**Kick-off: flying fidget spinner**

A consumer toy brand that has its products made under contract wants a flying fidget spinner for children from eight up. It is held between finger and thumb and flicked like any finger spinner. Switched on, it then lifts off on its own propellers and hovers without a remote. Parents will buy it as a small gift, so it must work straight from the box. Plan for 200,000 a year.

What it has to do:

- Stay within a 105 mm circle as it spins, and within 25 mm of thickness.
- Weigh 18 g ready to fly.
- Fly for four minutes on a charge, from a 3.7 V rechargeable supply rated at 10 W.
- Recharge within 25 minutes from a 5 V phone charger through a micro USB B socket, whose mouth is 6.9 x 1.85 mm.
- Let the user switch it on and set the lift up or down.
- Take an adult's full pinch of 70 N on the grips.
- Spin on a table as well, whichever side is down.
- Keep a fingertip 8 mm across away from the blades.
- Survive falls from 1.5 m onto a hard indoor floor.
- Pass EN 71-1, EN 62115 and ASTM F963.

The brand will pay us 6 dollars apiece, packed, for a toy that sells at 25.

The maker is a toy moulder with hand-assembly benches. Its tool room builds moulds that only open and shut. Side-moving cores are bought in, and add weeks and cost to every tool. Shell walls thinner than 0.9 mm do not fill reliably on its presses.

# The design

**What has to lift, and how many rotors**

The toy needs 18 g of lift at the target mass, and the grip has to stay in the middle, so the rotors go round it. Two rotors would carry 9 g each. With the same propellers, ideal hover power falls with the root of their number, so two need √(3/2) = 1.22 times the power of three. Larger propellers win that back: with the middle kept clear to 11.8 mm, a 105 mm circle leaves room for cages of (52.5 − 11.8)/2 = 20.4 mm radius, or propellers of about 34 mm. That uses the whole circle and gives a long body that tilts more easily about one flat axis than the other. Four rotors would add a motor of 1.3 g and a rotor of 0.2 g before any cage, and one more motor to buy and solder at a price of 6 dollars. I take three, 120 degrees apart and 28.7 mm from the centre, in cages 33.8 mm across. The swept circle is 2 × (28.7 + 16.9) = 91.2 mm.

The toy needs no steering. Its spin should hold it level, which samples have to show in flight, and all three propellers turn anticlockwise seen from the front, so their reaction, 3 × 0.4 = 1.2 mN·m, keeps the body turning clockwise after the flick.

**A grip that does not eat the spin**

That small torque rules out a plain plastic pivot. With a light pinch of 10 N, friction of 0.2 and a 2.5 mm radius, each face would drag with 5 mN·m. So each finger cap turns on a ball bearing.

One axle through the body would need only one bearing set, but it would push the cell aside. A 16 mm wide cell beside a 5 mm axle sits 10.5 mm off centre and moves the centre of mass by 4.7 × 10.5/21.0 = 2.4 mm. At 1,000 rpm that shakes the toy with 0.5 N, over twice its weight. Two half-size cells would balance, but cost more to buy and wire. I put a separate bearing in each shell and keep the middle for one cell.

The bearing is an MR95, 5 x 9 x 2.5 mm. Its static rating is 169 N. Catalogue advice for so small a bore is to keep thrust to a quarter of that, or 42 N, so the 70 N pinch has to be tested. It exceeds that advice, which guards the life of a running bearing. For a short pinch the static load counts: half the thrust, or 35 N, is a fifth of the MR95's rating. That sum covers a centred pinch only; if the test dents the races, a bearing with a higher thrust rating has to replace it. Its outer ring sits on a shoulder in the shell, and the cap's collar touches only the inner ring. Light presses centre the rings and heat stakes hold them. The caps are polycarbonate, because a 70 N pinch 3 mm off centre loads them close to what ABS bears. Each cap stands 0.5 mm beyond its grilles, so the toy can spin on either face.

**Motors and cell**

I choose stock coreless motors, 6 x 12 mm, with direct drive; a gear pair would add weight and another bearing. The motor gives 0.5 mN·m an ampere, so 0.9 A gives 0.45 mN·m, of which the propeller takes 0.4 at 40,000 rpm. The voltage needed is 4,189 rad/s × 0.0005 + 0.9 × 1.1 Ω = 3.1 V. I estimate 7.5 g of lift per rotor inside the grilles. Three motors draw 2.7 A, which is 10 W at 3.7 V.

The cell is a 180 mAh lithium polymer pouch, 23 x 16 x 6.5 mm. I expect hover to take 2.3 A, so 85% of the charge lasts 0.153/2.3 h = 4.0 minutes. A charge at 1C would take over an hour. The charger therefore gives 0.59 A, or 3.3C, which calls for a fast-charge cell with its own thermistor.

The propellers are moulded in polypropylene, which bends when something strikes it. They are 27 mm across and grip the 0.8 mm shafts over about 2.7 mm. The front grille is 1.8 mm above each hub, so a loose propeller cannot leave its shaft.

**Cages from moulds that only open and shut**

Both shells are ABS, which is tough enough for falls and cheap to mould at 200,000 a year. The cages need side windows, and a window closed all round in one shell would need side cores at every cage. Instead the bars hang from the front shell's band and end on the rear shell's rim, 13.2 mm below. Every window is then open toward the rear, and the mould pulls straight. Two wider bars per cage carry screw bosses. These lie midway between spokes, so pins in the mould reach them through the grille.

Each grille has eight spokes and a ring. The largest circle that passes an opening is 5.7 mm, and the widest side window is about 7.3 mm. Deck, floor and spokes are at the press's limit of about 0.9 mm, because the shells are the heaviest item. The rear shell's screw turrets and lead channels, the ends of the cage bosses and the tops of the motor cups thin to between 0.7 and 0.83 mm and have to be thickened before release.

**Stacking the middle**

From the rear cap's face, the floor runs from 5 to 5.9 mm, the 0.8 mm FR4 board at 7.6 to 8.4, a 0.5 mm foam pad above it, and the cell from 8.9 to 15.4. The deck's underside is at 16.7, which leaves 1.3 mm of air: 0.65 for the cell to swell by a tenth, 0.45 for the deck to sink under the pinch, and 0.2 because the sinking is an estimate. With 0.7 mm, a fully swollen cell would have only 0.05 mm left and would be touched. A cradle in the rear shell sets the cell, and two deep ribs under the deck close its sides.

The seam between the body's side walls has a 0.1 mm gap, so two screws can clamp the board between posts and turrets. A tab in one side wall keys the shells. The pinch passes from cap to bearing to deck, then through the posts and the cages' bars, and through the side walls, deep ribs and cradle once their gaps of 0.1 to 0.2 mm have closed.

The board's parts face the floor, so three tactile switches sit right behind the power, plus and minus buttons. Each button has 0.3 mm of free travel, so tolerances do not hold a switch down. The USB socket lies in a notch of the board, less than 0.1 mm inside the wall's face.

**Leads near the blades**

Each motor is pressed between five crush ribs in a slit cup. Its two leads leave through the slit and run in a channel that takes the place of one rear spoke. A drop of glue, 9.5 mm from the rotor's axis, keeps them there and out of the blades. No wire crosses a moving joint.

**Putting it together**

Bearings and caps are staked into their shells first. All leads are soldered to the board on the bench, so no iron enters a shell. Buttons, board and motors go into the rear shell, the leads are glued, and the pad and cell follow. The propellers are pressed on next. The front shell's screw bosses pass the blade tips by less than 0.1 mm, so the propellers are first turned until no blade faces a boss. Eight 1.2 x 5 mm screws close the toy from the rear. They also let a workshop open it, but the cell is glued and soldered, so replacing it is bench work.

**Check against the brief**

- Size: met, 91.2 mm swept circle of 105 mm allowed, and 23.1 mm over the caps of 25 mm.
- Mass: missed. Shells 8.1, cell 4.7, motors 3.9, board with socket and switches 1.3, bearings 1.0, caps 0.8, rotors 0.6 and small items 0.6 make about 21.0 g. Saving 3 g in the shells alone would take over a third of their plastic, and deck, floor and spokes are already at the limit. I see no cheap cure: will the brand take this mass?
- Flight: to be tested. At 21.0 g each rotor must lift 7.0 g, so the motors' rating leaves 7%. In hover a motor has to give 0.37 mN·m to its propeller and 0.05 to its own losses, which takes 0.85 A and 2.02 + 0.85 × 1.1 = 2.96 V. Three motors lose another 0.56 V in 0.22 Ω, so the toy sinks once the cell is below about 3.5 V open. Whether 85% of the charge comes out above that is to be tested too.
- Four minutes: to be tested, 4.0 by calculation, with nothing to spare. At full rated current it would be 3.4.
- 3.7 V, 10 W: met in hover at 8.5 W. The motors' full rating uses all 10 W, and short peaks on run-up may reach 3.8 A, or 14 W. That exceeds the rating, so the controller has to hold the run-up to 2.7 A unless the brand allows such peaks.
- Recharge in 25 minutes: to be tested. 0.18 Ah at 0.59 A takes 18 minutes, before any taper.
- Micro USB and lift setting: met, with a standard socket, its mouth 6.9 x 1.85 mm, and three buttons.
- 70 N pinch: to be tested on bearings, caps and shells, both centred and off centre. I estimate 40 MPa in a cap pressed 3 mm off centre, and polycarbonate yields at about 60 MPa. The deck should sink by 0.35 to 0.45 mm, which leaves at least 1.3 − 0.65 − 0.45 = 0.2 mm over a fully swollen cell.
- Table spin: the caps stand proud on both faces; tilt from bearing play is to be tested.
- 8 mm fingertip: met for a rigid round-ended probe, at 7.3 mm for the widest opening. Pressed in there, its centre stays 3.7 mm outside the blade tips and 3.4 mm behind them, so it stops √(3.7² + 3.4²) − 4 = 1.0 mm short; a soft finger that spreads the bars is to be tested.
- Falls and the three standards: to be tested.
- Straight from the box: nothing has to be fitted, but the charge at packing and its loss in storage are still to be worked out.
- Price: not costed, which has to be done for 200,000 a year before release. Moulds without side cores, three rotors, one cell, stock motors and bearings, and one cap for both faces serve it.

**Next steps**

The model that follows has no cure for the mass. All three steps hold up its release:

1. Thicken the thin places in the shells, build samples, then run the pinch test and the other tests still open above.
2. Get the brand's answer on the mass. If it holds to 18 g, cell, motors and shells have to be worked out anew.
3. Settle the limit on the run-up current, cost the toy and work out its charge at packing.

design.py (build123d, millimetres) builds the pieces and their assembly, and ends with product, the parts list, where each made piece names the folder of its shop programs. Its other words: bodies: what moves as one, the first standing still; joins: how the copies of a body hold; joints: a tree, each at 0 in the pose drawn; stops: copies that meet at the end of a range; followers: pushed along until they touch; cables: drawn only; order: each copy with the way it comes from, and how far; show: about six seconds of the product at work; stands: false if it is held, hung or bolted down; set: formed after fitting; in_place: wound, tied or threaded where it sits; yearly: how many are made in a year; spec: the ratings, loads, sizes and flows of such a product; drives: what moves each axis; balances: it walks, flies, swims or balances. Part 1 of 2:

FILE: design.py
"""Three caged propellers round a flat body that spins between two finger caps.

The shells are drawn with the spin axis along Z, z = 0 on the face of the rear cap, and one cage on +Y.
A cage is drawn round its own rotor, with +X pointing away from the body.
The cell lies in line with the second cage; its bay is drawn with +X pointing from that cage to the opposite side wall.
"""
import functools
import math

from build123d import *


# Layout
PITCH = 49.7  # rotor to rotor
ARM = PITCH / math.sqrt(3)
CAGE_ANGLES = (90, 210, 330)
HEIGHT = 22.6  # outside of the front grilles
CAP_PROUD = 0.5  # each cap stands so far beyond its grilles, so that the toy spins on either one
OVERALL = HEIGHT + CAP_PROUD
WALL = 0.9
DRAFT = 0.55
LEAN = math.tan(math.radians(DRAFT))
LEAD_IN = 0.3

# Cage
CAGE_R = 16.9
CAGE_IN_R = 15.74  # leaves the drafted bars 0.9 thick at the rim
BAND_Z = 17.9  # where the front band ends and the windows begin
RIM_Z = HEIGHT - BAND_Z  # top of the rear rim, on which the bars stand
SPOKES = 8
SPOKE_W, SPOKE_T, SPOKE_EDGE = 0.9, 0.92, 0.22  # the least that fills in ABS
RING_R, RING_Z = 11.9, 22.2
MESH_CORNER = 0.65
LIP_R = 15.3
BAND_CURL = 2
CROWN = [(0, HEIGHT), (1.6, HEIGHT), (RING_R, RING_Z), (CAGE_R - 0.03, 19.75)]  # outside of a grille: radius, height
CEILING = [*[(r, z - SPOKE_T) for r, z in CROWN[:2]], (RING_R - 0.1, 21.1), (CAGE_IN_R - 0.06, 19.1)]
RELIEF_Z = 19.6  # between the two spokes next to the body the front band is cut down to this height
NARROW_BARS = (15, -15, 75, -75, 105, -105)
NARROW_BAR_W = (1.8, 1.4)  # at the band, at the rim
WIDE_BARS = (45, -45)
WIDE_BAR_W = (3.5, 3.1)
WINDOW_CORNER = 0.5
CHEEK_ANGLE = 134  # from here to the body the cage wall is closed
LUG_W, LUG_R, LUG_Z = (2.3, 2.1), 14.6, 6.8
SCREW_R = 15
SCREW_D, SCREW_L, SCREW_HEAD_D, SCREW_HEAD_H = 1.2, 5, 2.3, 1
SCREW_SEAT_Z = 3.6
PILOT_D, PILOT_L, CLEAR_D = 0.95, 4.45, 1.4
FRONT_BOSS_D, FRONT_BOSS_Z = 2.8, 9.9  # the blade tips pass it as the shell goes on
REAR_BOSS_D = 3.3
GUSSET_W, GUSSET_R, GUSSET_Z = (2.9, 3.2), (14.5, 15.1), 20.2

# Body
FLAT = 16  # centre to each side wall
ROOM = FLAT - 1
DECK_Z, FLOOR_Z = 17.6, 5
SEAM_Z, SEAM_GAP = 9.3, 0.1  # the gap lets the body screws clamp the board
TAB_W, TAB_H, TAB_ANGLE = 5, 0.7, 150  # the seam steps up in the middle of one side wall, and keys the shells
BLEND_R = 2.5
EDGE_R = 0.6
COVE_R = 0.6  # between the deck and each band
BOSS_FOOT_R, BOSS_FOOT_SLOPE, BOSS_NECK_Z = 9, 0.05, 19.5
BOSS_CREST_Z = 17.55  # ceiling under the flare
POST_AT = (-1, 14.7)  # in the bay's frame: a screw through the board on each side of the cell closes the body
POST_D, POST_TIP_D, BOARD_HOLE_D = 4.3, 2.8, 1.6

BEARING_BORE, BEARING_D, BEARING_W = 5, 9, 2.5
INNER_RING_D, OUTER_RING_BORE = 6, 8
BEARING_PRESS = 0.05  # centres the rings; heat stakes hold them
STAKE_T, STAKE_LAP = 0.4, 0.35  # each stake as set: its thickness, and how far it laps its ring
LIP_H, STUD_L = 0.57, 0.62  # the shell's lip and the end of the cap's stem, as moulded
NECK_R = BEARING_D / 2 + WALL

# Finger cap, from the face of its bearing
CAP_H = 2.6
CAP_R, CAP_RIM_R, CAP_SKIRT_R = 7.45, 6.1, 6.8
CAP_EDGE_Z, CAP_SKIRT_Z = 1.2, 0
CAP_DISH = 0.6
CAP_SLOT_R, CAP_SLOT_W, CAP_SLOT_ARC = 4.7, 1.4, 54
STEM_BORE, CAP_ROOT_R = 3, 0.4
CAP_GAP = 0.25  # over the staked lip, on which the cap lands when it is forced on its rim
FRONT_SEAT_Z, REAR_SEAT_Z = OVERALL - CAP_H, CAP_H  # faces of the bearings

# Coreless motor 6 x 12 and its cup
MOTOR_D, MOTOR_L, MOTOR_Z = 6, 12, 3.7
SHAFT_D, SHAFT_L = 0.8, 3.4
CUP_RIBS, CUP_RIB_H = 5, 0.5  # crush ribs grip the can over the whole depth; the bore itself is clear of it
MOTOR_PRESS, CUP_PLAY = 0.24, 0.1  # across the ribs and across the bore, at the ledges
CUP_Z, CUP_TOP_D, CUP_FOOT_D = 10.4, 8.1, 8.3
LEDGE_R = 2.1
CHANNEL_ANGLE = -157.5  # the lead channel lies on this spoke
CHANNEL_W, CHANNEL_Z = 1.2, 3
GLUE_R, GLUE_Z, GLUE_SLOPE = 9.5, 2.95, 5  # a drop of glue on the leads keeps them in the channel, and so out of the blades
GLUE_L, GLUE_W, GLUE_T = 2.5, CHANNEL_W + 0.08, 0.8

# Propeller, from the underside of its hub
PROP_Z = 16
HUB_D, HUB_H = 2.6, 3.9
PROP_BORE, PROP_PRESS = 0.9, 0.1  # three flats in the bore bite on the shaft
PROP_BORE_L = MOTOR_Z + MOTOR_L + SHAFT_L - PROP_Z  # the hub stops on the tip of the shaft
BLADES = 3
LEADING_Y = 1
BLADE_ROWS = [  # leading edge x, z; trailing edge x, y, z
    (0.6, 3.1, 0.6, -0.9, 1.0),
    (3.0, 3.1, 2.9, -2.5, 0.3),
    (5.5, 3.0, 5.3, -4.4, -0.3),
    (7.4, 3.0, 7.2, -5.4, -0.6),
    (9.2, 3.0, 9.3, -4.8, -0.1),
    (11.0, 2.9, 11.4, -3.6, 0.7),
    (12.6, 2.8, 13.3, -2.4, 1.6),
]
BLADE_T, BLADE_EDGE_T = 0.9, 0.65  # along the axis; thick enough to fill
BLADE_NOSE = 0.25  # depth of the round on each edge
CAMBER = 0.05  # of the chord
PROP_ANGLES = (144, 157, 168)

# Cell 651623 at its largest, stuck on the board by one pad; its protection circuit is folded on its +X end
BAY_ANGLE = CAGE_ANGLES[1] - 180
CELL_L, CELL_W, CELL_T, CELL_EDGE_R = 23, 16, 6.5, 2
CIRCUIT_L, CIRCUIT_W, CIRCUIT_T = 2, 13, 2.8
CELL_ROOM = 1.3  # air between pouch and deck: 0.65 for swelling, 0.45 for the deck's sinking under a pinch, 0.2 to spare; 1.7 under the bearing
PAD_L, PAD_W, PAD_T, PAD_CORNER = 21, 12, 0.5, 3
CELL_Z = DECK_Z - WALL - CELL_ROOM - CELL_T

# Bay that shuts the pouch off from the cages: a cradle in the rear shell sets it, and two fences under the deck close its sides
BAY_WALL = 1.11  # at the root
CRADLE_PLAY, FENCE_PLAY, BAY_GAP = 0.3, 0.6, 0.2  # beside the cell, and between the walls and the other shell
END_WALL_W, CORNER_X, CORNER_Y = 9, 8.5, 7.3  # the cradle's end wall; where its two corners begin, and how far they turn in
FENCE_CORNER, FENCE_NOTCH_X, FENCE_NOTCH_L = 1.3, -7.6, 5.8

# Board, with its parts toward the rear; in the bay's frame
BOARD_T = 0.8
BOARD_Z = CELL_Z - PAD_T - BOARD_T
BODY_SEAT_Z = BOARD_Z - WALL  # under the heads of the body screws
BOARD_PLAY, BOARD_CAGE_R, BOARD_CORNER = 0.2, 16.2, 0.6
PEG_AT, PEG_D, PEG_FOOT_D, PEG_PROUD = (0.3, 10.8), 1.2, 2, 0.8  # one on each side of the cell
PEG_PLAY, PEG_SLOT = 0.1, 0.5  # one hole is round, the other is longer by so much
REST_L, REST_W = 0.8, 2  # ledges under both ends of the board
LEAD_ENDS = (((2.4, 11.9), (3.9, 10.7)), ((-11, 8), (-11, 6.1)), ((2.4, -11.9), (3.9, -10.7)))  # red, blue lead of each motor
LAPPED = 1  # this motor's leads pass under the bay's end and lie on pads; the others go through holes
CELL_HOLES = ((13.5, -4.4), (13.5, 0), (13.5, -2.2))  # red, black, thermistor lead
WIRE_HOLE_D = 0.7

# Micro USB B socket, mid-mount: mouth 6.9 x 1.85; it lies in a notch of the board, flush with the wall
USB_W, USB_H, USB_L, USB_SHEET, USB_BEVEL = 7.5, 2.45, 4.6, 0.3, 1
USB_SINK = 1.6  # from the board's part side to the socket's wide side
USB_FRONT = FLAT - 0.1
USB_PLAY = 0.15
USB_PITCH, USB_TAIL_L, USB_TAB_X, USB_TAB_W = 0.65, 1.5, 3, 0.8  # five tails and two tabs behind it
USB_LEG_X, USB_LEG_Y, USB_LEG_W, USB_LEG_L = 5, 4.3, 0.5, 0.7  # a wing on each side ends in a leg, which stays within the board
USB_METAL, USB_CORNER = 0.25, 0.6
TAPE_T, TAPE_L = 0.4, 3  # foam tape over the socket's back, which a corner of the pouch overhangs

# Buttons and lamp in the floor
BUTTON_D, BUTTON_FLANGE_D, BUTTON_PROUD, BUTTON_PLAY = 2.4, 3.3, 0.9, 0.25
LIFT_BUTTON_R, BUTTON_APART = 10.6, 6  # plus and minus, with a finger's room between their heads
POWER_BUTTON_R, LAMP_ASIDE = 11.8, 3.6
BUTTON_FREE = 0.3  # free travel: no sum of tolerances holds a switch down
SWITCH_L, SWITCH_W, SWITCH_H = 3, 2, 0.45
SWITCH_STEM_D, SWITCH_STEM_H, SWITCH_TRAVEL = 1, 0.15, 0.12
FLANGE_T = BOARD_Z - SWITCH_H - SWITCH_STEM_H - BUTTON_FREE - FLOOR_Z - WALL
LAMP_HOLE_D = 1.2

MOTOR_LEAD_D, CELL_LEAD_D, SENSE_LEAD_D = 0.5, 0.8, 0.5
# Each cell lead stands in a loop between the protection circuit and the side wall: the slack on which the cell is lifted over its cradle
CELL_LOOPS = ((-4.2, -2.6), (2.2, 2.6), (2.1, 1.7))  # middle and radius, across the bay; the lead comes down on the radius's side
LOOP_X, LOOP_Z = CELL_L / 2 + CIRCUIT_L + 0.7, 12.8


def polar(r, angle):
    return r * math.cos(math.radians(angle)), r * math.sin(math.radians(angle))


CAGES = [Pos(*polar(ARM, a)) * Rot(0, 0, a) for a in CAGE_ANGLES]
BAY = Rot(0, 0, BAY_ANGLE)
SIDES = (1, -1)
POSTS = [BAY * Pos(POST_AT[0], side * POST_AT[1]) * Rot(0, 0, side * 120) for side in SIDES]  # +X toward the side wall
PEGS = [BAY * Pos(PEG_AT[0], side * PEG_AT[1]) for side in SIDES]
PLUS, MINUS = [BAY * Pos(LIFT_BUTTON_R, side * (BUTTON_APART + BUTTON_D) / 2) for side in SIDES]
POWER, LAMP = [Rot(0, 0, TAB_ANGLE) * Pos(POWER_BUTTON_R, -aside) for aside in (0, LAMP_ASIDE)]
BUTTONS = (POWER, PLUS, MINUS)
USB = Pos(0, -USB_FRONT, BOARD_Z)
USB_LEGS = [Pos(side * USB_LEG_X, USB_LEG_Y) for side in SIDES]
SCREW_SEATS = [cage * Pos(*polar(SCREW_R, a), SCREW_SEAT_Z) for cage in CAGES for a in WIDE_BARS] + [place * Pos(0, 0, BODY_SEAT_Z) for place in POSTS]
MIDDLE = Plane.XY.offset(HEIGHT / 2)
BOARD_TOP = BOARD_Z + BOARD_T
BOARD_PLACE = BAY * Pos(0, 0, BOARD_TOP) * Rot(180, 0, 0)
ON_BASE = (Align.CENTER, Align.CENTER, Align.MIN)


def corner_at(shape, point):
    return shape.vertices().sort_by_distance((*point, 0))[0]


def three_sided(flat):
    """The triangle whose sides lie that far from the centre."""
    with BuildSketch() as triangle:
        RegularPolygon(flat, 3, major_radius=False, rotation=CAGE_ANGLES[0])
    return triangle.sketch


def between_spokes():
    """The wedge between two neighbouring spokes, on +X."""
    half = 180 / SPOKES
    with BuildSketch() as wedge:
        with Locations((SPOKE_W / 2 / math.sin(math.radians(half)), 0)):
            Polygon((0, 0), polar(CAGE_R + 1, -half), polar(CAGE_R + 1, half), align=None)
    return wedge.sketch


def mesh_openings():
    """The two openings between neighbouring spokes, inside and outside the ring, on +X."""
    with BuildSketch() as openings:
        with Locations(Rot(0, 0, 180)):
            Circle(LIP_R)
            Circle(RING_R + SPOKE_W / 2, mode=Mode.SUBTRACT)
            Circle(RING_R - SPOKE_W / 2)
        add(between_spokes(), mode=Mode.INTERSECT)
        fillet(openings.vertices(), MESH_CORNER)
    return openings.sketch


@functools.cache
def grille(band_z):
    """A domed grille of eight spokes and a ring, their edges broken, in a band that ends at that height."""
    with BuildPart() as part:
        with BuildSketch(Plane.XZ.rotated((0, 0, 180 / SPOKES))) as section:
            Polygon(*CEILING, (CAGE_IN_R, band_z), (CAGE_R, band_z), *CROWN[::-1], align=None)
            fillet(corner_at(section, CROWN[-1]), BAND_CURL)
        revolve(axis=Axis.Z)
        with BuildSketch(Plane.XY.offset(band_z)):
            with PolarLocations(0, SPOKES):
                add(mesh_openings())
        extrude(amount=HEIGHT, mode=Mode.SUBTRACT)
        sides = [face for face in part.faces(Select.LAST) if abs(face.normal_at().Z) < 1e-3]
        chamfer([edge for face in sides for edge in face.edges() if abs((edge % 0.5).Z) < 0.9], SPOKE_EDGE)
    return part.part


def band_relief():
    """What is taken off the front band between the two spokes next to the body: its lip and its crest."""
    start, wall = RING_R + 1.5, CAGE_IN_R - 0.03
    with BuildPart() as relief:
        with BuildSketch(Plane.XZ):
            Polygon((start, BAND_Z + 0.7), (wall, BAND_Z + 0.7), (wall, RELIEF_Z), (CAGE_R + 0.5, RELIEF_Z), (CAGE_R + 0.5, HEIGHT), (start, HEIGHT), align=None)
        revolve(axis=Axis.Z)
        with BuildSketch(Plane.XY.offset(BAND_Z)):
            add(between_spokes(), rotation=180)
        extrude(amount=HEIGHT, mode=Mode.INTERSECT)
    return relief.part


def cage_wall(lean):
    """The cage's side wall below the band; on +X both its faces lean so far toward each other."""
    with BuildPart() as wall:
        for r, side, mode in ((CAGE_R, -1, Mode.ADD), (CAGE_IN_R, 1, Mode.SUBTRACT)):
            with BuildSketch(Plane.XY.offset(BAND_Z).rotated((0, 0, 180))):
                Circle(r)
            extrude(amount=BAND_Z, dir=(side * lean, 0, -1), mode=mode)
    return wall.part


def cheek(seam_z):
    """The closed part of the cage wall, on the body's side."""
    half = 180 - CHEEK_ANGLE
    with BuildPart() as part:
        with BuildSketch(Plane.XY.offset(BAND_Z)):
            Polygon(*[polar(r, side * half) for r, side in ((RING_R, -1), (2 * CAGE_R, -1), (2 * CAGE_R, 1), (RING_R, 1))], align=None)
        extrude(amount=seam_z - BAND_Z, taper=2 * DRAFT)
        add(cage_wall(LEAN / math.cos(math.radians(half))), mode=Mode.INTERSECT)
    return Rot(0, 0, 180) * part.part


def boss_ceiling(pocket_z):
    """The room under the bearing boss: round the pocket, and below its shoulder where that stands above the deck's underside."""
    under = DECK_Z - WALL
    foot_r, crest_r = BOSS_FOOT_R - 0.6, NECK_R + 0.6
    with BuildPart() as room:
        with BuildSketch(Plane.XZ):
            with BuildLine():
                Polyline((foot_r, under), (foot_r, under - 1), (0, under - 1), (0, pocket_z - WALL), (NECK_R, pocket_z - WALL), (NECK_R + 0.1, BOSS_CREST_Z), (crest_r, BOSS_CREST_Z))
                TangentArc((foot_r, under), (crest_r, BOSS_CREST_Z), tangent=(-1, 2 * BOSS_FOOT_SLOPE))
            make_face()
        revolve(axis=Axis.Z)
    return room.part


def deck_plan():
    """The body's triangle, blended into the cages."""
    with BuildSketch() as plan:
        add(three_sided(FLAT))
        with Locations(*CAGES):
            Circle(CAGE_R - 0.15)
        fillet([v for v in plan.vertices() if math.hypot(v.X, v.Y) < ARM], BLEND_R)
    return plan.sketch


def half_body(seam_z, seat_z, staked):
    """What the middles of both shells share, outside up: deck, side walls, cheeks and bearing boss."""
    pocket_z = seat_z - BEARING_W
    with BuildPart() as shell:
        # Deck and side walls
        with BuildSketch(Plane.XY.offset(DECK_Z)):
            add(deck_plan())
        extrude(amount=seam_z - DECK_Z, taper=DRAFT)
        fillet(shell.faces().sort_by(Axis.Z)[-1].edges(), EDGE_R)
        Cylinder(FLAT + 4.3, HEIGHT, align=ON_BASE, mode=Mode.INTERSECT)
        with Locations(*CAGES):
            Cylinder(CAGE_IN_R + 0.4, HEIGHT, align=ON_BASE, mode=Mode.SUBTRACT)
            add(cheek(seam_z))
        # The room inside, open toward each cage
        with BuildSketch(Plane.XY.offset(seam_z)):
            add(three_sided(ROOM))
        extrude(amount=DECK_Z - WALL - seam_z, taper=DRAFT, mode=Mode.SUBTRACT)
        # Bearing boss: a flare, and a neck that ends under the cap
        top = seat_z + (STAKE_T if staked else LIP_H)
        with BuildSketch(Plane.XZ):
            with BuildLine():
                Polyline((NECK_R + 0.05, BOSS_NECK_Z), (NECK_R, top), (0, top), (0, DECK_Z - 2 * WALL), (BOSS_FOOT_R - 1, DECK_Z - 2 * WALL), (BOSS_FOOT_R - 1, DECK_Z), (BOSS_FOOT_R, DECK_Z))
                TangentArc((BOSS_FOOT_R, DECK_Z), (NECK_R + 0.05, BOSS_NECK_Z), tangent=(-1, BOSS_FOOT_SLOPE))
            make_face()
        revolve(axis=Axis.Z)
        add(boss_ceiling(pocket_z), mode=Mode.SUBTRACT)
        # Pocket for the outer ring: its shoulder touches that ring only, and its lip is staked down over the ring
        pocket_r = (BEARING_D - BEARING_PRESS) / 2
        shoulder_r = OUTER_RING_BORE / 2 - 0.1
        lap_r = BEARING_D / 2 - STAKE_LAP
        mouth = [(pocket_r, seat_z), (lap_r, seat_z), (lap_r, top)] if staked else [(pocket_r, top - LEAD_IN), (pocket_r + LEAD_IN, top)]
        with BuildSketch(Plane.XZ):
            Polygon((0, seam_z), (shoulder_r, seam_z), (shoulder_r, pocket_z), (pocket_r, pocket_z), *mouth, (0, top), align=None)
        revolve(axis=Axis.Z, mode=Mode.SUBTRACT)
    return shell.part


def bar(widths):
    """A side bar on +X that tapers toward the rim."""
    top, bottom = widths
    with BuildPart() as part:
        with BuildSketch(Plane.YZ.offset(LIP_R - 1)) as outline:
            Polygon((-bottom / 2, RIM_Z), (bottom / 2, RIM_Z), (top / 2, BAND_Z), (-top / 2, BAND_Z), align=None)
            with Locations((0, BAND_Z + 0.5)):
                Rectangle(top + 2, 1)
            fillet([corner_at(outline, (side * top / 2, BAND_Z)) for side in (-1, 1)], WINDOW_CORNER)
        extrude(amount=4)
        add(cage_wall(LEAN), mode=Mode.INTERSECT)
    return part.part


def rib(outline, widths):
    """A rib along +X with that outline of (radius, height), and its widths at the bottom and at the top."""
    heights = min(z for _, z in outline) - 0.1, max(z for _, z in outline) + 0.1
    with BuildPart() as part:
        with BuildSketch(Plane.XZ):
            Polygon(*outline, align=None)
        extrude(amount=max(widths), both=True)
        with BuildSketch(Plane.YZ):
            side = [(w / 2, z) for w, z in zip(widths, heights)]
            Polygon(*side, *[(-y, z) for y, z in side[::-1]], align=None)
        extrude(amount=2 * CAGE_R, both=True, mode=Mode.INTERSECT)
    return part.part


def pilot_hole(depth):
    """The cored hole for a thread-forming screw, from z = 0 upward."""
    with BuildPart() as hole:
        Cone(PILOT_D / 2 + 0.02, PILOT_D / 2 + 0.02 - depth * LEAN, depth, align=ON_BASE)
        Cone(PILOT_D / 2 + 0.15, PILOT_D / 2, LEAD_IN, align=ON_BASE)
    return hole.part


def screw_boss():
    """The boss at the foot of a wide bar on +X, with the gusset that runs up to the band."""
    root = CAGE_IN_R + 0.25
    with BuildPart() as boss:
        add(rib([(GUSSET_R[0], FRONT_BOSS_Z - 0.3), (root, FRONT_BOSS_Z - 0.3), (root, GUSSET_Z - 0.6), (GUSSET_R[1], GUSSET_Z)], GUSSET_W))
        with BuildSketch(Plane.XY.offset(FRONT_BOSS_Z)):
            with Locations((SCREW_R, 0)):
                Circle(FRONT_BOSS_D / 2)
                Rectangle(root + 0.1 - SCREW_R, FRONT_BOSS_D, align=(Align.MIN, Align.CENTER))
        extrude(amount=RIM_Z - FRONT_BOSS_Z, taper=DRAFT)
        with Locations((SCREW_R, 0, RIM_Z)):
            add(pilot_hole(PILOT_L), mode=Mode.SUBTRACT)
    return boss.part


def front_cage():
    """Grille, band and eight bars; each wide bar carries a screw boss."""
    with BuildPart() as cage:
        with Locations(*[Rot(0, 0, a) for a in NARROW_BARS]):
            add(bar(NARROW_BAR_W))
        with Locations(*[Rot(0, 0, a) for a in WIDE_BARS]):
            add(bar(WIDE_BAR_W))
            add(screw_boss())
        add(grille(BAND_Z))
        add(band_relief(), mode=Mode.SUBTRACT)
    return cage.part


def cove():
    """The blend between the deck and a cage's band, from one edge of the deck to the other."""
    foot, head = (CAGE_R + COVE_R, DECK_Z - 0.02), (CAGE_R - 0.03, DECK_Z + COVE_R)
    with BuildPart() as part:
        with BuildSketch(Plane.XZ):
            with BuildLine():
                RadiusArc(foot, head, 1.2 * COVE_R)
                Polyline(head, (CAGE_R - 0.4, head[1]), (CAGE_R - 0.4, foot[1]), foot)
            make_face()
        revolve(axis=Axis.Z)
        with BuildSketch(Plane.XY.offset(DECK_Z - 1)):
            with Locations(CAGES[0].inverse()):
                add(deck_plan())
            offset(amount=-EDGE_R - 0.05)
        extrude(amount=2, mode=Mode.INTERSECT)
    return part.part


def front_post():
    """A screw boss that hangs from the deck down to the board, joined above the seam to the side wall on its +X side."""
    root_z = DECK_Z - WALL + 0.2
    d = POST_TIP_D + 2 * (root_z - BOARD_TOP) * LEAN
    with BuildPart() as part:
        with BuildSketch(Plane.XY.offset(root_z)):
            Circle(d / 2)
        extrude(amount=BOARD_TOP - root_z, taper=DRAFT)
        with BuildSketch(Plane.XY.offset(root_z)):
            Rectangle(d / 2 + WALL, POST_TIP_D - 0.6, align=(Align.MIN, Align.CENTER))
        extrude(amount=SEAM_Z + LEAD_IN - root_z, taper=DRAFT)
    return part.part


def rear_post():
    """A turret that rises from the floor to the board; its shoulder is bevelled to clear the board's parts."""
    with BuildPart() as part:
        with BuildSketch(Plane.XZ):
            Polygon((0, FLOOR_Z + WALL / 2), (POST_D / 2, FLOOR_Z + WALL / 2), (POST_D / 2 - 0.05, BODY_SEAT_Z + 0.1), (POST_TIP_D / 2, BOARD_Z), (0, BOARD_Z), align=None)
        revolve(axis=Axis.Z)
    return part.part


def peg():
    """It carries the board on its shoulder, and sets it by its pointed pin."""
    foot, pin, top = PEG_FOOT_D / 2, PEG_D / 2, BOARD_TOP + PEG_PROUD
    with BuildPart() as part:
        with BuildSketch(Plane.XZ):
            Polygon((0, FLOOR_Z + WALL / 2), (foot, FLOOR_Z + WALL / 2), (foot - 0.05, BOARD_Z), (pin, BOARD_Z), (pin, top - 2 * LEAD_IN), (pin - LEAD_IN, top), (0, top), align=None)
        revolve(axis=Axis.Z)
    return part.part


def bay_wall(outline, root_z, end_z):
    """A drafted wall of the cell's bay on that outline, with a lead-in round its free end."""
    with BuildPart() as wall:
        with BuildSketch(Plane.XY.offset(root_z)):
            add(outline)
        extrude(amount=end_z - root_z, taper=DRAFT)
        chamfer(wall.faces().sort_by(Axis.Z)[-1 if end_z > root_z else 0].edges(), 2 * LEAD_IN / 3)
    return wall.part


def cradle():
    """An end wall, and two corners that run on to the side wall, rise from the floor to the deck: the cell is dropped in between them."""
    x, y = CELL_L / 2 + CRADLE_PLAY, CELL_W / 2 + CRADLE_PLAY
    root_z, end_z = FLOOR_Z + WALL - 0.1, DECK_Z - WALL - BAY_GAP
    with BuildSketch() as end:
        with Locations((-x - BAY_WALL / 2, 0)):
            Rectangle(BAY_WALL, END_WALL_W)
    with BuildSketch() as corner:
        reach = ROOM - BAY_GAP
        inside = [(CORNER_X, y), (x, y), (x, CORNER_Y), (reach, CORNER_Y)]
        Polygon(*inside, (reach, CORNER_Y + BAY_WALL), (x + BAY_WALL + 0.3, CORNER_Y + BAY_WALL), (x + 0.3, y + BAY_WALL), (CORNER_X, y + BAY_WALL), align=None)
    with BuildPart() as part:
        add(bay_wall(corner.sketch, root_z, end_z))
        # Below the seam each corner joins the side wall
        with BuildSketch(Plane.XY.offset(root_z)):
            with Locations((ROOM, CORNER_Y + BAY_WALL / 2)):
                Rectangle(BAY_WALL, BAY_WALL - 0.05)
        extrude(amount=SEAM_Z - LEAD_IN - root_z, taper=DRAFT)
        mirror(about=Plane.XZ)
        add(bay_wall(end.sketch, root_z, end_z))
        # Ledges under the board's ends
        with BuildSketch(Plane.XY.offset(root_z)):
            with Locations((REST_L / 2 - x, 0), *[(ROOM - REST_L / 2, side * (CORNER_Y - REST_W / 3)) for side in SIDES]):
                Rectangle(REST_L + BAY_WALL / 2, REST_W)
        extrude(amount=BOARD_Z - root_z, taper=DRAFT)
    return part.part


def fences():
    """Two deep ribs under the deck, beside the cell and round its far corners. They stiffen the deck, back the board and carry a pinch past the pouch."""
    x, y = -CELL_L / 2 - FENCE_PLAY, CELL_W / 2 + FENCE_PLAY
    start, end = END_WALL_W / 2 + 2 * BAY_GAP, CORNER_X - 2 * BAY_GAP
    with BuildSketch() as outline:
        outside = (x - BAY_WALL, y + BAY_WALL)
        Polygon((end, y), (end, outside[1]), outside, (outside[0], start), (x, start), (x, y), align=None)
        fillet(corner_at(outline, (x, y)), FENCE_CORNER)
        fillet(corner_at(outline, outside), FENCE_CORNER + BAY_WALL)
    with BuildPart() as part:
        add(bay_wall(outline.sketch, DECK_Z - WALL + 0.1, BOARD_TOP + BAY_GAP))
        mirror(about=Plane.XZ)
        # One steps over the socket and its tape
        with BuildSketch(Plane.XY.offset(BOARD_TOP)):
            with Locations((FENCE_NOTCH_X, -y - BAY_WALL / 2)):
                Rectangle(FENCE_NOTCH_L, 1.5 * BAY_WALL)
        extrude(amount=USB_SINK - BOARD_T + TAPE_T + SEAM_GAP, taper=2 * DRAFT, mode=Mode.SUBTRACT)
    return part.part


def seam_step(play):
    """The step in the seam, across the side wall on +X: the rear wall's tab, or with play the front wall's notch."""
    low, top = SEAM_Z - 2 * SEAM_GAP, SEAM_Z - SEAM_GAP + TAB_H + play
    half = TAB_W / 2 + play
    with BuildPart() as part:
        with BuildSketch(Plane.YZ.offset(ROOM - play)):
            Polygon((-half - 0.1, low), (half + 0.1, low), (half, top), (-half, top), align=None)
        extrude(amount=FLAT - ROOM - 0.05 + 3 * play)
    return part.part


@functools.cache
def make_front_shell(staked=True):
    under = DECK_Z - WALL
    with BuildPart() as shell:
        add(half_body(SEAM_Z, FRONT_SEAT_Z, staked))
        with Locations(Rot(0, 0, TAB_ANGLE)):
            add(seam_step(SEAM_GAP), mode=Mode.SUBTRACT)
        # Bosses for the body screws, which hold the board down
        with Locations(*POSTS):
            add(front_post())
        with Locations(*[Pos(0, 0, BOARD_TOP) * place for place in POSTS]):
            add(pilot_hole(under - BOARD_TOP - 0.1), mode=Mode.SUBTRACT)
        with Locations(BAY):
            add(fences())
        with Locations(*CAGES):
            add(front_cage())
            add(cove())
    return shell.part


def rear_face(r):
    """Height of the rear grille's outside, between its ring and its rim."""
    (r0, z0), (r1, z1) = CROWN[-2:]
    return OVERALL - z0 + (r - r0) * (z0 - z1) / (r1 - r0)


def cage_fittings():
    """What stands on a rear grille: motor cup, lead channel, lugs behind the bars, and screw bosses."""
    sunk = 0.4  # behind the grille's outside
    with BuildPart() as part:
        # Lead channel, rising to the floor of the body
        start, end = CUP_TOP_D / 2 - 0.5, CAGE_IN_R + 0.2
        width = CHANNEL_W + 2 * WALL
        with Locations(Rot(0, 0, CHANNEL_ANGLE)):
            add(rib([(start, CAP_PROUD + sunk + 0.05), *[(r, rear_face(r) + sunk) for r in (RING_R, end)], (end, FLOOR_Z + 0.5), (RING_R, CHANNEL_Z + 0.6), (start, CHANNEL_Z)], (width + 0.15, width)))
        # Lugs
        back = CAGE_IN_R - 0.1
        with Locations(*[Rot(0, 0, a) for a in NARROW_BARS]):
            add(rib([*[(r, rear_face(r) + sunk) for r in (LUG_R, end)], (end, RIM_Z - 0.3), (back + 0.1, RIM_Z - 0.3), (back + 0.05, LUG_Z - LEAD_IN), (back - 0.2, LUG_Z), (LUG_R + 0.1, LUG_Z)], LUG_W))
        # Motor cup
        with BuildSketch(Plane.XZ.rotated((0, 0, CHANNEL_ANGLE))):
            Polygon((0, CAP_PROUD), (CUP_FOOT_D / 2 - 0.4, CAP_PROUD), (CUP_FOOT_D / 2, CAP_PROUD + 0.55), (CUP_TOP_D / 2, CUP_Z), (0, CUP_Z), align=None)
        revolve(axis=Axis.Z)
        with Locations(*[(*polar(SCREW_R, a), SCREW_SEAT_Z) for a in WIDE_BARS]):
            Cylinder(REAR_BOSS_D / 2, RIM_Z - SCREW_SEAT_Z, align=ON_BASE)
    return part.part


def crush_rib():
    """A blunt ridge on +X up the cup's bore, as moulded; most of its height lies in the wall."""
    crest = (MOTOR_D - MOTOR_PRESS) / 2 - (MOTOR_Z - WALL) * LEAN
    with BuildPart() as part:
        with BuildSketch(Plane.XY.offset(WALL)):
            Polygon((crest, 0), (crest + CUP_RIB_H, -2 * CUP_RIB_H), (crest + CUP_RIB_H, 2 * CUP_RIB_H), align=None)
        extrude(amount=CUP_Z - WALL, dir=(LEAN, 0, 1))
    return part.part


def cage_hollows():
    """What is taken out of a rear cage: the motor's seat on three ledges, the way of its leads, and the screw holes."""
    bore_r = (MOTOR_D + CUP_PLAY) / 2
    floor = CAP_PROUD + WALL + 0.05
    with BuildPart() as part:
        with BuildSketch(Plane.XZ):
            Polygon((0, floor), (bore_r - 0.05, floor), (bore_r + 0.12, CUP_Z), (0, CUP_Z), align=None)
        revolve(axis=Axis.Z)
        with PolarLocations(0, CUP_RIBS, CHANNEL_ANGLE + 180 / CUP_RIBS):
            add(crush_rib(), mode=Mode.SUBTRACT)
        with Locations((0, 0, CUP_Z - 2 * LEAD_IN)):
            Cone(bore_r - 0.2, bore_r + LEAD_IN, 2 * LEAD_IN, align=ON_BASE)
        with PolarLocations(0, 3, CHANNEL_ANGLE + 60):
            add(rib([(LEDGE_R - 0.1, 0), (MOTOR_D, 0), (MOTOR_D, MOTOR_Z), (LEDGE_R, MOTOR_Z)], (WALL + 0.15, WALL)), mode=Mode.SUBTRACT)
        with BuildPart(mode=Mode.PRIVATE) as slit:
            with BuildSketch(Plane.YZ.rotated((0, 0, CHANNEL_ANGLE))):
                half = CHANNEL_W / 2
                Polygon((-half, 0), (half, 0), (half + 0.15, CUP_Z), (-half - 0.15, CUP_Z), align=None)
            extrude(amount=CAGE_IN_R - 0.15)
            with BuildSketch(Plane.XZ.rotated((0, 0, CHANNEL_ANGLE))):
                Polygon((0, 0), (CAGE_R, 0), (CAGE_R, RIM_Z), (RING_R, floor + 0.5), (CUP_FOOT_D / 2, floor + 0.1), (bore_r + 0.1, floor), (0, floor), align=None)
            extrude(amount=CHANNEL_W, both=True, mode=Mode.SUBTRACT)
        add(slit.part)
        with Locations(*[polar(SCREW_R, a) for a in WIDE_BARS]):
            Cylinder(CLEAR_D / 2, RIM_Z, align=ON_BASE)
            Cylinder(SCREW_HEAD_D / 2 + 0.1, SCREW_SEAT_Z, align=ON_BASE)
    return part.part


def rear_cage():
    with BuildPart() as cage:
        add(grille(OVERALL - RIM_Z).mirror(Plane.XY.offset(OVERALL / 2)))
        add(cage_fittings())
        add(cage_hollows(), mode=Mode.SUBTRACT)
    return cage.part


def usb_outline(grow, top):
    """The micro USB B shell, grown all round, from its bevelled side up to top; y = 0 is its wide side."""
    half, low = USB_W / 2 + grow, -USB_H - grow
    bevel = USB_BEVEL + 0.6 * grow
    with BuildSketch() as outline:
        Polygon((bevel - half, low), (half - bevel, low), (half, low + 0.8 * bevel), (half, top), (-half, top), (-half, low + 0.8 * bevel), align=None)
    return outline.sketch


@functools.cache
def make_rear_shell(staked=True):
    inside = FLOOR_Z + WALL
    with BuildPart() as shell:
        add(half_body(HEIGHT - SEAM_Z + SEAM_GAP, HEIGHT - REAR_SEAT_Z, staked).mirror(MIDDLE))
        with Locations(Rot(0, 0, TAB_ANGLE)):
            add(seam_step(0))
        with Locations(BAY):
            add(cradle())
        with Locations(*PEGS):
            add(peg())
        # Turrets that carry the board and hide the heads of the body screws
        with Locations(*POSTS):
            add(rear_post())
            Cylinder(CLEAR_D / 2, BOARD_Z, align=ON_BASE, mode=Mode.SUBTRACT)
        with Locations(*[Pos(0, 0, FLOOR_Z) * place for place in POSTS]):
            Cone(SCREW_HEAD_D / 2 + 0.15, SCREW_HEAD_D / 2 + 0.1, BODY_SEAT_Z - FLOOR_Z, align=ON_BASE, mode=Mode.SUBTRACT)
        # Notch for the micro USB socket
        with BuildSketch(Plane.XZ.offset(ROOM - 0.5)):
            with Locations((0, BOARD_Z + USB_SINK)):
                add(usb_outline(USB_PLAY, 1))
        extrude(amount=2, mode=Mode.SUBTRACT)
        # Holes for the buttons and the lamp
        with Locations(*BUTTONS):
            Cylinder((BUTTON_D + BUTTON_PLAY) / 2, inside, align=ON_BASE, mode=Mode.SUBTRACT)
        with Locations(LAMP):
            Cylinder(LAMP_HOLE_D / 2, inside, align=ON_BASE, mode=Mode.SUBTRACT)
        with Locations(*CAGES):
            add(rear_cage())
    return shell.part


@functools.cache
def make_finger_cap(staked=True):
    """z = 0 is the face of the inner ring; the end of the stem is staked over that ring's other face."""
    stem_r = (BEARING_BORE + BEARING_PRESS) / 2
    collar_r = INNER_RING_D / 2
    dish_z = CAP_H - CAP_DISH
    under = STAKE_T + CAP_GAP
    roots = (CAP_SKIRT_R - 0.9, under), (collar_r + 0.5, under)  # of the skirt and of the collar
    end = -BEARING_W - (STAKE_T if staked else STUD_L)
    head_r = BEARING_BORE / 2 + STAKE_LAP
    tail = [(stem_r, -BEARING_W), (head_r, -BEARING_W), (head_r, end)] if staked else [(stem_r, end + LEAD_IN), (stem_r - LEAD_IN, end)]
    with BuildPart() as cap:
        with BuildSketch(Plane.XZ) as section:
            with BuildLine():
                TangentArc((0, dish_z), (CAP_RIM_R - 0.4, CAP_H), tangent=(1, 0))
                Polyline(
                    (CAP_RIM_R - 0.4, CAP_H), (CAP_RIM_R, CAP_H), (CAP_R, CAP_EDGE_Z + 0.2), (CAP_R, CAP_EDGE_Z - 0.2),
                    (CAP_SKIRT_R, CAP_SKIRT_Z), (CAP_SKIRT_R - 0.6, CAP_SKIRT_Z), *roots,
                    (collar_r, 0.15), (collar_r, 0), (stem_r, 0), *tail,
                    (STEM_BORE / 2, end), (STEM_BORE / 2 - 0.05, under), (0, under), (0, dish_z),
                )
            make_face()
            fillet([corner_at(section, root) for root in roots], CAP_ROOT_R)
        revolve(axis=Axis.Z)
        with BuildSketch() as slots:
            with BuildLine(mode=Mode.PRIVATE) as arc:
                CenterArc((0, 0), CAP_SLOT_R, -CAP_SLOT_ARC / 2, CAP_SLOT_ARC)
            with PolarLocations(0, 3):
                SlotArc(arc.edge(), CAP_SLOT_W)
        extrude(slots.sketch, amount=CAP_H, dir=(0, 0, 1), mode=Mode.SUBTRACT)
    return cap.part


def blade_station(row):
    """The upright plane of a blade section, from trailing to leading edge, with its mean line in it."""
    lead_x, lead_z, trail_x, trail_y, trail_z = row
    along = Vector(lead_x - trail_x, LEADING_Y - trail_y)
    chord = along.length
    plane = Plane(origin=(trail_x, trail_y, 0), x_dir=along, z_dir=along.cross(Vector(0, 0, 1)))
    return plane, [(0, trail_z), (chord / 2, (trail_z + lead_z) / 2 + CAMBER * chord), (chord, lead_z)]


@functools.cache
def make_propeller():
    """Right-handed: it lifts toward +Z when it turns anticlockwise."""
    with BuildPart() as blade:
        for row in BLADE_ROWS:
            plane, mean = blade_station(row)
            trail, middle, lead = mean
            shoulders = [Vector(edge) + (Vector(middle) - Vector(edge)).normalized() * BLADE_NOSE for edge in (trail, lead)]
            spine = (shoulders[0], Vector(middle), shoulders[1])
            back, face = [[p + Vector(0, side * t / 2) for p, t in zip(spine, (BLADE_EDGE_T, BLADE_T, BLADE_EDGE_T))] for side in (1, -1)]
            with BuildSketch(plane):
                with BuildLine():
                    ThreePointArc(*face)
                    ThreePointArc(face[-1], lead, back[-1])
                    ThreePointArc(*back[::-1])
                    ThreePointArc(back[0], trail, face[0])
                make_face()
        loft()
    with BuildPart() as propeller:
        Cylinder(HUB_D / 2, HUB_H, align=ON_BASE)
        fillet(propeller.edges().sort_by(Axis.Z)[-1], 0.4)
        with PolarLocations(0, BLADES):
            add(blade.part)
        with BuildSketch():
            Circle(PROP_BORE / 2)
            add(three_sided((SHAFT_D - PROP_PRESS) / 2), mode=Mode.INTERSECT)
        extrude(amount=PROP_BORE_L, mode=Mode.SUBTRACT)
        Cone(SHAFT_D / 2 + LEAD_IN, SHAFT_D / 2 - 0.1, LEAD_IN + 0.1, align=ON_BASE, mode=Mode.SUBTRACT)
    return propeller.part


@functools.cache
def make_button():
    """A plunger that its flange keeps in the floor; z = 0 is the floor's inner face."""
    with BuildPart() as button:
        Cylinder(BUTTON_D / 2, WALL + BUTTON_PROUD, align=(Align.CENTER, Align.CENTER, Align.MAX))
        fillet(button.edges().sort_by(Axis.Z)[0], 0.4)
        Cylinder(BUTTON_FLANGE_D / 2, FLANGE_T, align=ON_BASE)
    return button.part


def on_board(place):
    """Where a place of the body lies on the board, which is fitted face down."""
    x, y, _ = (BOARD_PLACE.inverse() * place).position
    return round(x, 3), round(y, 3)


def board_outline():
    """The room's triangle less the cages, with notches for the cradle and the socket."""
    mouth, back = Vector(on_board(USB)), Vector(on_board(USB * Pos(0, USB_L)))
    with BuildSketch() as outline:
        add(three_sided(ROOM - BOARD_PLAY), rotation=-BAY_ANGLE)
        with Locations(*[on_board(cage) for cage in CAGES]):
            Circle(BOARD_CAGE_R, mode=Mode.SUBTRACT)
        with Locations((-CELL_L / 2 - CRADLE_PLAY + BOARD_PLAY, 0)):
            Rectangle(ROOM, END_WALL_W + 4 * BOARD_PLAY, align=(Align.MAX, Align.CENTER), mode=Mode.SUBTRACT)
        with Locations(*[(CORNER_X - 2 * BOARD_PLAY + ROOM / 2, side * (CORNER_Y - BOARD_PLAY + ROOM / 2)) for side in SIDES]):
            Rectangle(ROOM, ROOM, mode=Mode.SUBTRACT)
        with Locations(mouth):
            Rectangle(2 * (USB_L + LEAD_IN), USB_W + 2 * BOARD_PLAY, rotation=math.degrees(math.atan2((mouth - back).Y, (mouth - back).X)), mode=Mode.SUBTRACT)
        fillet(outline.vertices(), BOARD_CORNER)
    return outline.sketch


@functools.cache
def make_board():
    wires = [*[end for n, pair in enumerate(LEAD_ENDS) if n != LAPPED for end in pair], *CELL_HOLES]
    with BuildPart() as board:
        with BuildSketch():
            add(board_outline())
            with Locations(*[on_board(place) for place in POSTS]):
                Circle(BOARD_HOLE_D / 2, mode=Mode.SUBTRACT)
            with Locations(on_board(PEGS[1])):
                Circle((PEG_D + PEG_PLAY) / 2, mode=Mode.SUBTRACT)
            with Locations(on_board(PEGS[0])):
                SlotOverall(PEG_D + PEG_PLAY + PEG_SLOT, PEG_D + PEG_PLAY, rotation=90, mode=Mode.SUBTRACT)
            with Locations(*[on_board(BAY * Pos(*p)) for p in wires], *[on_board(USB * leg) for leg in USB_LEGS]):
                Circle(WIRE_HOLE_D / 2, mode=Mode.SUBTRACT)
        extrude(amount=BOARD_T)
    return board.part


@functools.cache
def make_cell_pad():
    with BuildPart() as pad:
        with BuildSketch():
            RectangleRounded(PAD_L, PAD_W, PAD_CORNER)
        extrude(amount=PAD_T)
    return pad.part


def make_cell():
    with BuildPart() as cell:
        Box(CELL_L, CELL_W, CELL_T, align=ON_BASE)
        fillet(cell.edges().filter_by(Axis.X), CELL_EDGE_R)
        fillet([e for f in cell.faces().filter_by(Axis.X) for e in f.edges()], 0.5)
        with Locations((CELL_L / 2, 0, CELL_T - 0.6)):
            Box(2 * CIRCUIT_L, CIRCUIT_W, CIRCUIT_T, align=(Align.CENTER, Align.CENTER, Align.MAX))
        fillet(cell.faces().sort_by(Axis.X)[-1].edges(), 0.5)
    return cell.part


def make_motor():
    """Can and end cap; z = 0 is the end with the leads. It is wired to turn anticlockwise, seen from the shaft."""
    with BuildPart() as motor:
        Cylinder(MOTOR_D / 2, MOTOR_L, align=ON_BASE)
        fillet(motor.edges().sort_by(Axis.Z)[-1], 0.35)
        chamfer(motor.edges().sort_by(Axis.Z)[0], 0.15)
        with Locations((0, 0, 1)):
            Cylinder(SHAFT_D / 2 + 0.02, MOTOR_L, align=ON_BASE, mode=Mode.SUBTRACT)
    return motor.part


def make_motor_shaft():
    with BuildPart() as shaft:
        with Locations((0, 0, 1)):
            Cylinder(SHAFT_D / 2, MOTOR_L + SHAFT_L - 1, align=ON_BASE)
        chamfer(shaft.edges().sort_by(Axis.Z)[-1], 0.1)
    return shaft.part


def make_lead_glue():
    """The drop on a pair of leads, from wall to wall of their channel, which runs along X; what seeps round the leads is left out."""
    with BuildPart() as drop:
        with BuildSketch(Plane.XZ):
            SlotOverall(GLUE_L, GLUE_T, rotation=GLUE_SLOPE)
        extrude(amount=GLUE_W / 2, both=True)
    return drop.part


def make_outer_ring():
    with BuildPart() as ring:
        with Locations((0, 0, -BEARING_W)):
            Cylinder(BEARING_D / 2, BEARING_W, align=ON_BASE)
            Cylinder(INNER_RING_D / 2 + 0.03, BEARING_W, align=ON_BASE, mode=Mode.SUBTRACT)
        with Locations((0, 0, 0), (0, 0, -BEARING_W)):
            Cylinder(OUTER_RING_BORE / 2, 0.4, mode=Mode.SUBTRACT)
    return ring.part


def make_inner_ring():
    with BuildPart() as ring:
        with Locations((0, 0, -BEARING_W)):
            Cylinder(INNER_RING_D / 2, BEARING_W, align=ON_BASE)
            Cylinder(BEARING_BORE / 2, BEARING_W, align=ON_BASE, mode=Mode.SUBTRACT)
    return ring.part

def make_usb_socket():
    """Micro USB B, mid-mount: z = 0 is the board's part side, on which its tails, tabs and wings lie; its mouth at y = 0 opens toward -Y."""
    under_board = (Align.CENTER, Align.CENTER, Align.MAX)
    with BuildPart() as socket:
        with BuildSketch(Plane.XZ) as shell:
            with Locations((0, USB_SINK)):
                add(usb_outline(0, 0))
            fillet(shell.vertices(), USB_CORNER)
        extrude(amount=-USB_L)
        with BuildSketch(Plane.XZ) as mouth:
            with Locations((0, USB_SINK)):
                add(usb_outline(-USB_SHEET, -USB_SHEET))
            fillet(mouth.vertices(), 0.3)
        extrude(amount=-3.6, mode=Mode.SUBTRACT)
        # Tongue, with a groove for each contact
        with Locations((0, 2.3, USB_SINK - 0.9)):
            Box(5, 2.8, 0.6)
        with Locations((0, 2.2, USB_SINK - 1.2)):
            with GridLocations(USB_PITCH, 0, 5, 1):
                Box(0.3, 2.6, 0.4, mode=Mode.SUBTRACT)
        with Locations((0, USB_L + USB_TAIL_L / 2 - 0.1)):
            with GridLocations(USB_PITCH, 0, 5, 1):
                Box(0.25, USB_TAIL_L + 0.2, 0.15, align=under_board)
        with Locations(*[(side * USB_TAB_X, USB_L + USB_TAIL_L / 2 - 0.1) for side in SIDES]):
            Box(USB_TAB_W, USB_TAIL_L + 0.2, USB_METAL, align=under_board)
        with Locations((0, USB_LEG_Y)):
            Box(2 * USB_LEG_X + USB_METAL, USB_LEG_W, USB_METAL, align=under_board)
        with Locations(*USB_LEGS):
            Box(USB_METAL, USB_LEG_W, USB_LEG_L, align=ON_BASE)
    return socket.part


def make_socket_tape():
    """Pressed down round the socket's back, as far as the board."""
    with BuildPart() as tape:
        for grow, mode in ((TAPE_T, Mode.ADD), (0, Mode.SUBTRACT)):
            with BuildSketch(Plane.XZ.offset(TAPE_L - USB_L)):
                with Locations((0, USB_SINK + grow)):
                    RectangleRounded(USB_W + 2 * grow, USB_H, USB_CORNER + grow, align=(Align.CENTER, Align.MAX))
            extrude(amount=-TAPE_L - grow, mode=mode)
            if grow:
                fillet(tape.faces().sort_by(Axis.Y)[-1].edges(), grow)
        split(bisect_by=Plane.XY.offset(BOARD_T), keep=Keep.TOP)
    return tape.part


def make_switch():
    """z = 0 is the board; it hangs toward the rear."""
    with BuildPart() as switch:
        Box(SWITCH_W, SWITCH_L, SWITCH_H, align=(Align.CENTER, Align.CENTER, Align.MAX))
        with Locations((0, 0, -SWITCH_H)):
            Cylinder(SWITCH_STEM_D / 2 + 0.03, SWITCH_STEM_H + SWITCH_TRAVEL, align=ON_BASE, mode=Mode.SUBTRACT)
    return switch.part


def make_switch_stem():
    with BuildPart() as stem:
        with Locations((0, 0, -SWITCH_H)):
            Cylinder(SWITCH_STEM_D / 2, 2 * SWITCH_STEM_H)
    return stem.part


def make_screw():
    """Thread-forming pan-head screw."""
    with BuildPart() as screw:
        with BuildSketch(Plane.XZ):
            Polygon((0, -SCREW_L), (0.15, -SCREW_L), (SCREW_D / 2, 1 - SCREW_L), (SCREW_D / 2, 0), (SCREW_HEAD_D / 2, 0), (SCREW_HEAD_D / 2, 0.6), (0.75, SCREW_HEAD_H), (0, SCREW_HEAD_H), align=None)
        revolve(axis=Axis.Z)
        with Locations((0, 0, SCREW_HEAD_H)):
            Box(1.2, 0.3, 1.1, mode=Mode.SUBTRACT)
            Box(0.3, 1.2, 1.1, mode=Mode.SUBTRACT)
    return screw.part


POSE = Pos(0, HEIGHT / 2, ARM / 2 + CAGE_R) * Rot(90, 0, 0)
FRONT, REAR = [0, -1, 0], [0, 1, 0]
FRONT_SEAT = POSE * Pos(0, 0, FRONT_SEAT_Z)
REAR_SEAT = POSE * Pos(0, 0, REAR_SEAT_Z) * Rot(180, 0, 0)

if __name__ == "__main__":
    cap, outer_ring, inner_ring = make_finger_cap(), make_outer_ring(), make_inner_ring()
    motor, shaft, propeller, glue = make_motor(), make_motor_shaft(), make_propeller(), make_lead_glue()
    button, switch, stem, screw = make_button(), make_switch(), make_switch_stem(), make_screw()
    assembly = Compound(children=[
        POSE * make_front_shell(),  # Front shell-1
        POSE * make_rear_shell(),  # Rear shell-1
        *[seat * cap for seat in (FRONT_SEAT, REAR_SEAT)],  # Finger cap
        *[seat * outer_ring for seat in (FRONT_SEAT, REAR_SEAT)],  # Bearing outer ring
        *[seat * inner_ring for seat in (FRONT_SEAT, REAR_SEAT)],  # Bearing inner ring
        *[POSE * cage * Pos(0, 0, MOTOR_Z) * motor for cage in CAGES],  # Motor
        *[POSE * cage * Pos(0, 0, MOTOR_Z) * shaft for cage in CAGES],  # Motor shaft
        *[POSE * cage * Rot(0, 0, CHANNEL_ANGLE) * Pos(GLUE_R, 0, GLUE_Z) * glue for cage in CAGES],  # Lead glue
        *[POSE * Pos(*polar(ARM, a), PROP_Z) * Rot(0, 0, turn) * propeller for a, turn in zip(CAGE_ANGLES, PROP_ANGLES)],  # Propeller
        POSE * BOARD_PLACE * make_board(),  # Board-1
        POSE * USB * make_usb_socket(),  # USB socket-1
        POSE * USB * make_socket_tape(),  # Socket tape-1
        *[POSE * place * Pos(0, 0, BOARD_Z) * switch for place in BUTTONS],  # Switch
        *[POSE * place * Pos(0, 0, BOARD_Z) * stem for place in BUTTONS],  # Switch stem
        *[POSE * place * Pos(0, 0, FLOOR_Z + WALL) * button for place in BUTTONS],  # Button
        POSE * BAY * Pos(0, 0, BOARD_TOP) * make_cell_pad(),  # Cell pad-1
        POSE * BAY * Pos(0, 0, CELL_Z) * make_cell(),  # Cell-1
        *[POSE * seat * Rot(180, 0, 0) * screw for seat in SCREW_SEATS],  # Screw
    ])


def world(x, y, z, cage=Location()):
    return [round(v, 3) for v in (POSE * cage * Pos(x, y, z)).position]


def heading(x, y, z, cage=Location()):
    way = Vector(world(*Vector(x, y, z).normalized(), cage)) - Vector(world(0, 0, 0, cage))
    return [round(v, 3) for v in way]


def motor_lead(n, pole, finish):
    """From the end cap through the cup's slit and along the channel; then up through the opening and down into the board, or in under the board to its pad."""
    channel = CAGES[n] * Rot(0, 0, CHANNEL_ANGLE)
    end, other = [(BAY * Pos(*LEAD_ENDS[n][k], BOARD_TOP)).position for k in (pole, 1 - pole)]
    y = math.copysign(MOTOR_LEAD_D / 2 + 0.03, (channel.inverse() * Pos(end)).position.Y - (channel.inverse() * Pos(other)).position.Y)
    run = [((1.2, y, MOTOR_Z), (0, 0, -1)), ((3.4, y, 2), (1, 0, 0)), ((10.5, y, 2.4), (1, 0, 0.1)), ((13.7, y, 5), (0.6, 0, 1))]
    through = [["body", world(*p, channel), heading(*way, channel)] for p, way in run]
    if n == LAPPED:
        through += [["body", world(CAGE_IN_R + 0.5, 2 * y, FLOOR_Z + WALL + 0.7, channel), heading(1, 0, 0.2, channel)]]
        through += [["body", world(*LEAD_ENDS[n][pole], BOARD_Z - MOTOR_LEAD_D / 2, BAY), heading(1, 0, 0, BAY)]]
    else:
        rise = (channel * Pos(14.3, 2 * y, BOARD_TOP + 0.3)).position
        crest = (rise + end) / 2 + Vector(0, 0, 0.35 * (end - rise).length)
        through += [["body", world(*p), heading(*way)] for p, way in ((rise, (0, 0, 1)), (crest, end - rise), (end, (0, 0, -1)))]
    return {"d": MOTOR_LEAD_D, "finish": finish, "through": through}


def cell_lead(hole, loop, d, finish):
    """From the face of the cell's protection circuit, up and round its loop, and aslant down into the board."""
    y, r = loop
    run = [
        ((CELL_L / 2 + CIRCUIT_L, y - r, LOOP_Z), (0.4, 0, 1)),
        ((LOOP_X, y, LOOP_Z + abs(r)), (0, r, 0)),
        ((LOOP_X, y + r, LOOP_Z), (0, 0, -1)),
        ((*hole, BOARD_TOP), (0, -r, -2)),
    ]
    return {"d": d, "finish": finish, "through": [["body", world(*p, BAY), heading(*way, BAY)] for p, way in run]}


ROTORS = (1, 2, 3)
SCREWS = [f"Screw-{n}" for n in range(1, len(SCREW_SEATS) + 1)]
CONTROLS = ("power", "plus", "minus")
BUTTON_STROKE = BUTTON_FREE + SWITCH_TRAVEL
MOTOR = "coreless brushed DC motor 612, 6 x 12, 3.7 V 3.3 W, 70000 rpm unloaded, 1.1 ohm, anticlockwise from the shaft end with red on plus"
BEARING = "ball bearing MR95 5x9x2.5, open"
SWITCH = "tactile switch KXT3 3 x 2 x 0.6, 1.6 N"
CELL = "lithium polymer cell 651623, 3.7 V 180 mAh, fast-charge grade (5C charge, 25C discharge), with 6 A protection circuit and 10k NTC thermistor"

product = {
    "name": "(toy tricopter drone)",
    "yearly": 200000,
    "pieces": {
        "Front shell": {"folder": "front_shell", "material": "ABS", "finish": "#232323 plastic", "set": True},
        "Rear shell": {"folder": "rear_shell", "material": "ABS", "finish": "#232323 plastic", "set": True},
        "Finger cap": {"folder": "finger_cap", "material": "PC", "finish": "#232323 plastic", "set": True},
        "Button": {"folder": "button", "material": "ABS", "finish": "#232323 plastic"},
        "Propeller": {"folder": "propeller", "material": "PP", "finish": "#fa6e28 plastic"},
        "Board": {"folder": "board", "material": "FR4", "finish": "#14452a plastic"},
        "Cell pad": {"folder": "cell_pad", "material": "foam", "finish": "white foam"},
        "Cell": {"bought": CELL, "finish": "aluminium", "grams": 4.7},
        "Motor": {"bought": MOTOR, "finish": "nickel", "material": "steel", "grams": 1.3},
        "Motor shaft": {"bought": MOTOR, "finish": "stainless steel", "material": "steel", "grams": 0.06},
        "Lead glue": {"bought": "UV-curing acrylic wire-tacking adhesive, one drop", "finish": "clear", "material": "acrylic", "grams": 0.003},
        "Bearing outer ring": {"bought": BEARING, "finish": "stainless steel", "material": "steel", "grams": 0.34},
        "Bearing inner ring": {"bought": BEARING, "finish": "stainless steel", "material": "steel", "grams": 0.16},
        "USB socket": {"bought": "micro USB B socket, mid-mount, 5 V 1.8 A", "finish": "nickel", "material": "steel", "grams": 0.2},
        "Socket tape": {"bought": "adhesive PE foam tape, 0.4 thick, 4 wide, 9 long", "finish": "black foam", "material": "foam", "grams": 0.002},
        "Switch": {"bought": SWITCH, "finish": "nickel", "grams": 0.02},
        "Switch stem": {"bought": SWITCH, "finish": "black plastic", "grams": 0.002},
        "Screw": {"bought": f"TAPPING {SCREW_D}x{SCREW_L}", "finish": "blackened steel"},
    },
    "bodies": {
        "front grip": ["Finger cap-1", "Bearing inner ring-1"],
        "body": [
            "Front shell-1", "Rear shell-1", "Bearing outer ring-1", "Bearing outer ring-2", "Board-1", "USB socket-1", "Socket tape-1", "Cell pad-1", "Cell-1",
            *[f"{piece}-{n}" for piece in ("Motor", "Lead glue", "Switch") for n in (1, 2, 3)], *SCREWS,
        ],
        "rear grip": ["Finger cap-2", "Bearing inner ring-2"],
        **{f"rotor {n}": [f"Propeller-{n}", f"Motor shaft-{n}"] for n in ROTORS},
        **{f"{name} button": [f"Button-{n}"] for n, name in enumerate(CONTROLS, 1)},
        **{f"{name} switch": [f"Switch stem-{n}"] for n, name in enumerate(CONTROLS, 1)},
    },
    "joins": [
        # Each bearing ring is also a light press fit; the stake is what holds it
        ["Bearing outer ring-1", "Front shell-1", "stake"],
        ["Bearing outer ring-2", "Rear shell-1", "stake"],
        *[[f"Finger cap-{n}", f"Bearing inner ring-{n}", "stake"] for n in (1, 2)],
        *[[f"Motor-{n}", "Rear shell-1", "press"] for n in ROTORS],
        *[[f"Lead glue-{n}", "Rear shell-1", "glue"] for n in ROTORS],
        *[[f"Propeller-{n}", f"Motor shaft-{n}", "press"] for n in ROTORS],
        *[[f"Switch-{n}", "Board-1", "solder"] for n in (1, 2, 3)],
        ["USB socket-1", "Board-1", "solder"],
        ["Socket tape-1", "USB socket-1", "glue"],
        ["Cell pad-1", "Board-1", "glue"],
        ["Cell-1", "Cell pad-1", "glue"],
    ],
    "joints": [
        {"name": "body spin", "type": "hinge", "on": "front grip", "moves": "body", "at": world(0, 0, FRONT_SEAT_Z - BEARING_W / 2), "axis": FRONT},
        {"name": "rear cap", "type": "hinge", "on": "body", "moves": "rear grip", "at": world(0, 0, REAR_SEAT_Z + BEARING_W / 2), "axis": FRONT},
        *[{"name": f"propeller {n}", "type": "hinge", "on": "body", "moves": f"rotor {n}", "at": world(0, 0, PROP_Z, cage), "axis": FRONT} for n, cage in zip(ROTORS, CAGES)],
        *[{"name": f"{name} {part}", "type": "slide", "on": "body", "moves": f"{name} {part}", "at": world(0, 0, z, place), "axis": FRONT, "range": [0, stroke]}
          for name, place in zip(CONTROLS, BUTTONS) for part, z, stroke in (("button", FLOOR_Z, BUTTON_STROKE), ("switch", BOARD_Z - SWITCH_H, SWITCH_TRAVEL))],
    ],
    # A switch's own dome returns its stem and the button; over its free travel the button lies loose in the floor.
    # Pressed home, the button stops on the stem because the stem bottoms in its switch
    "followers": [{"joint": f"{name} switch", "between": [f"Switch stem-{n}", f"Button-{n}"], "toward": -1} for n, name in enumerate(CONTROLS, 1)],
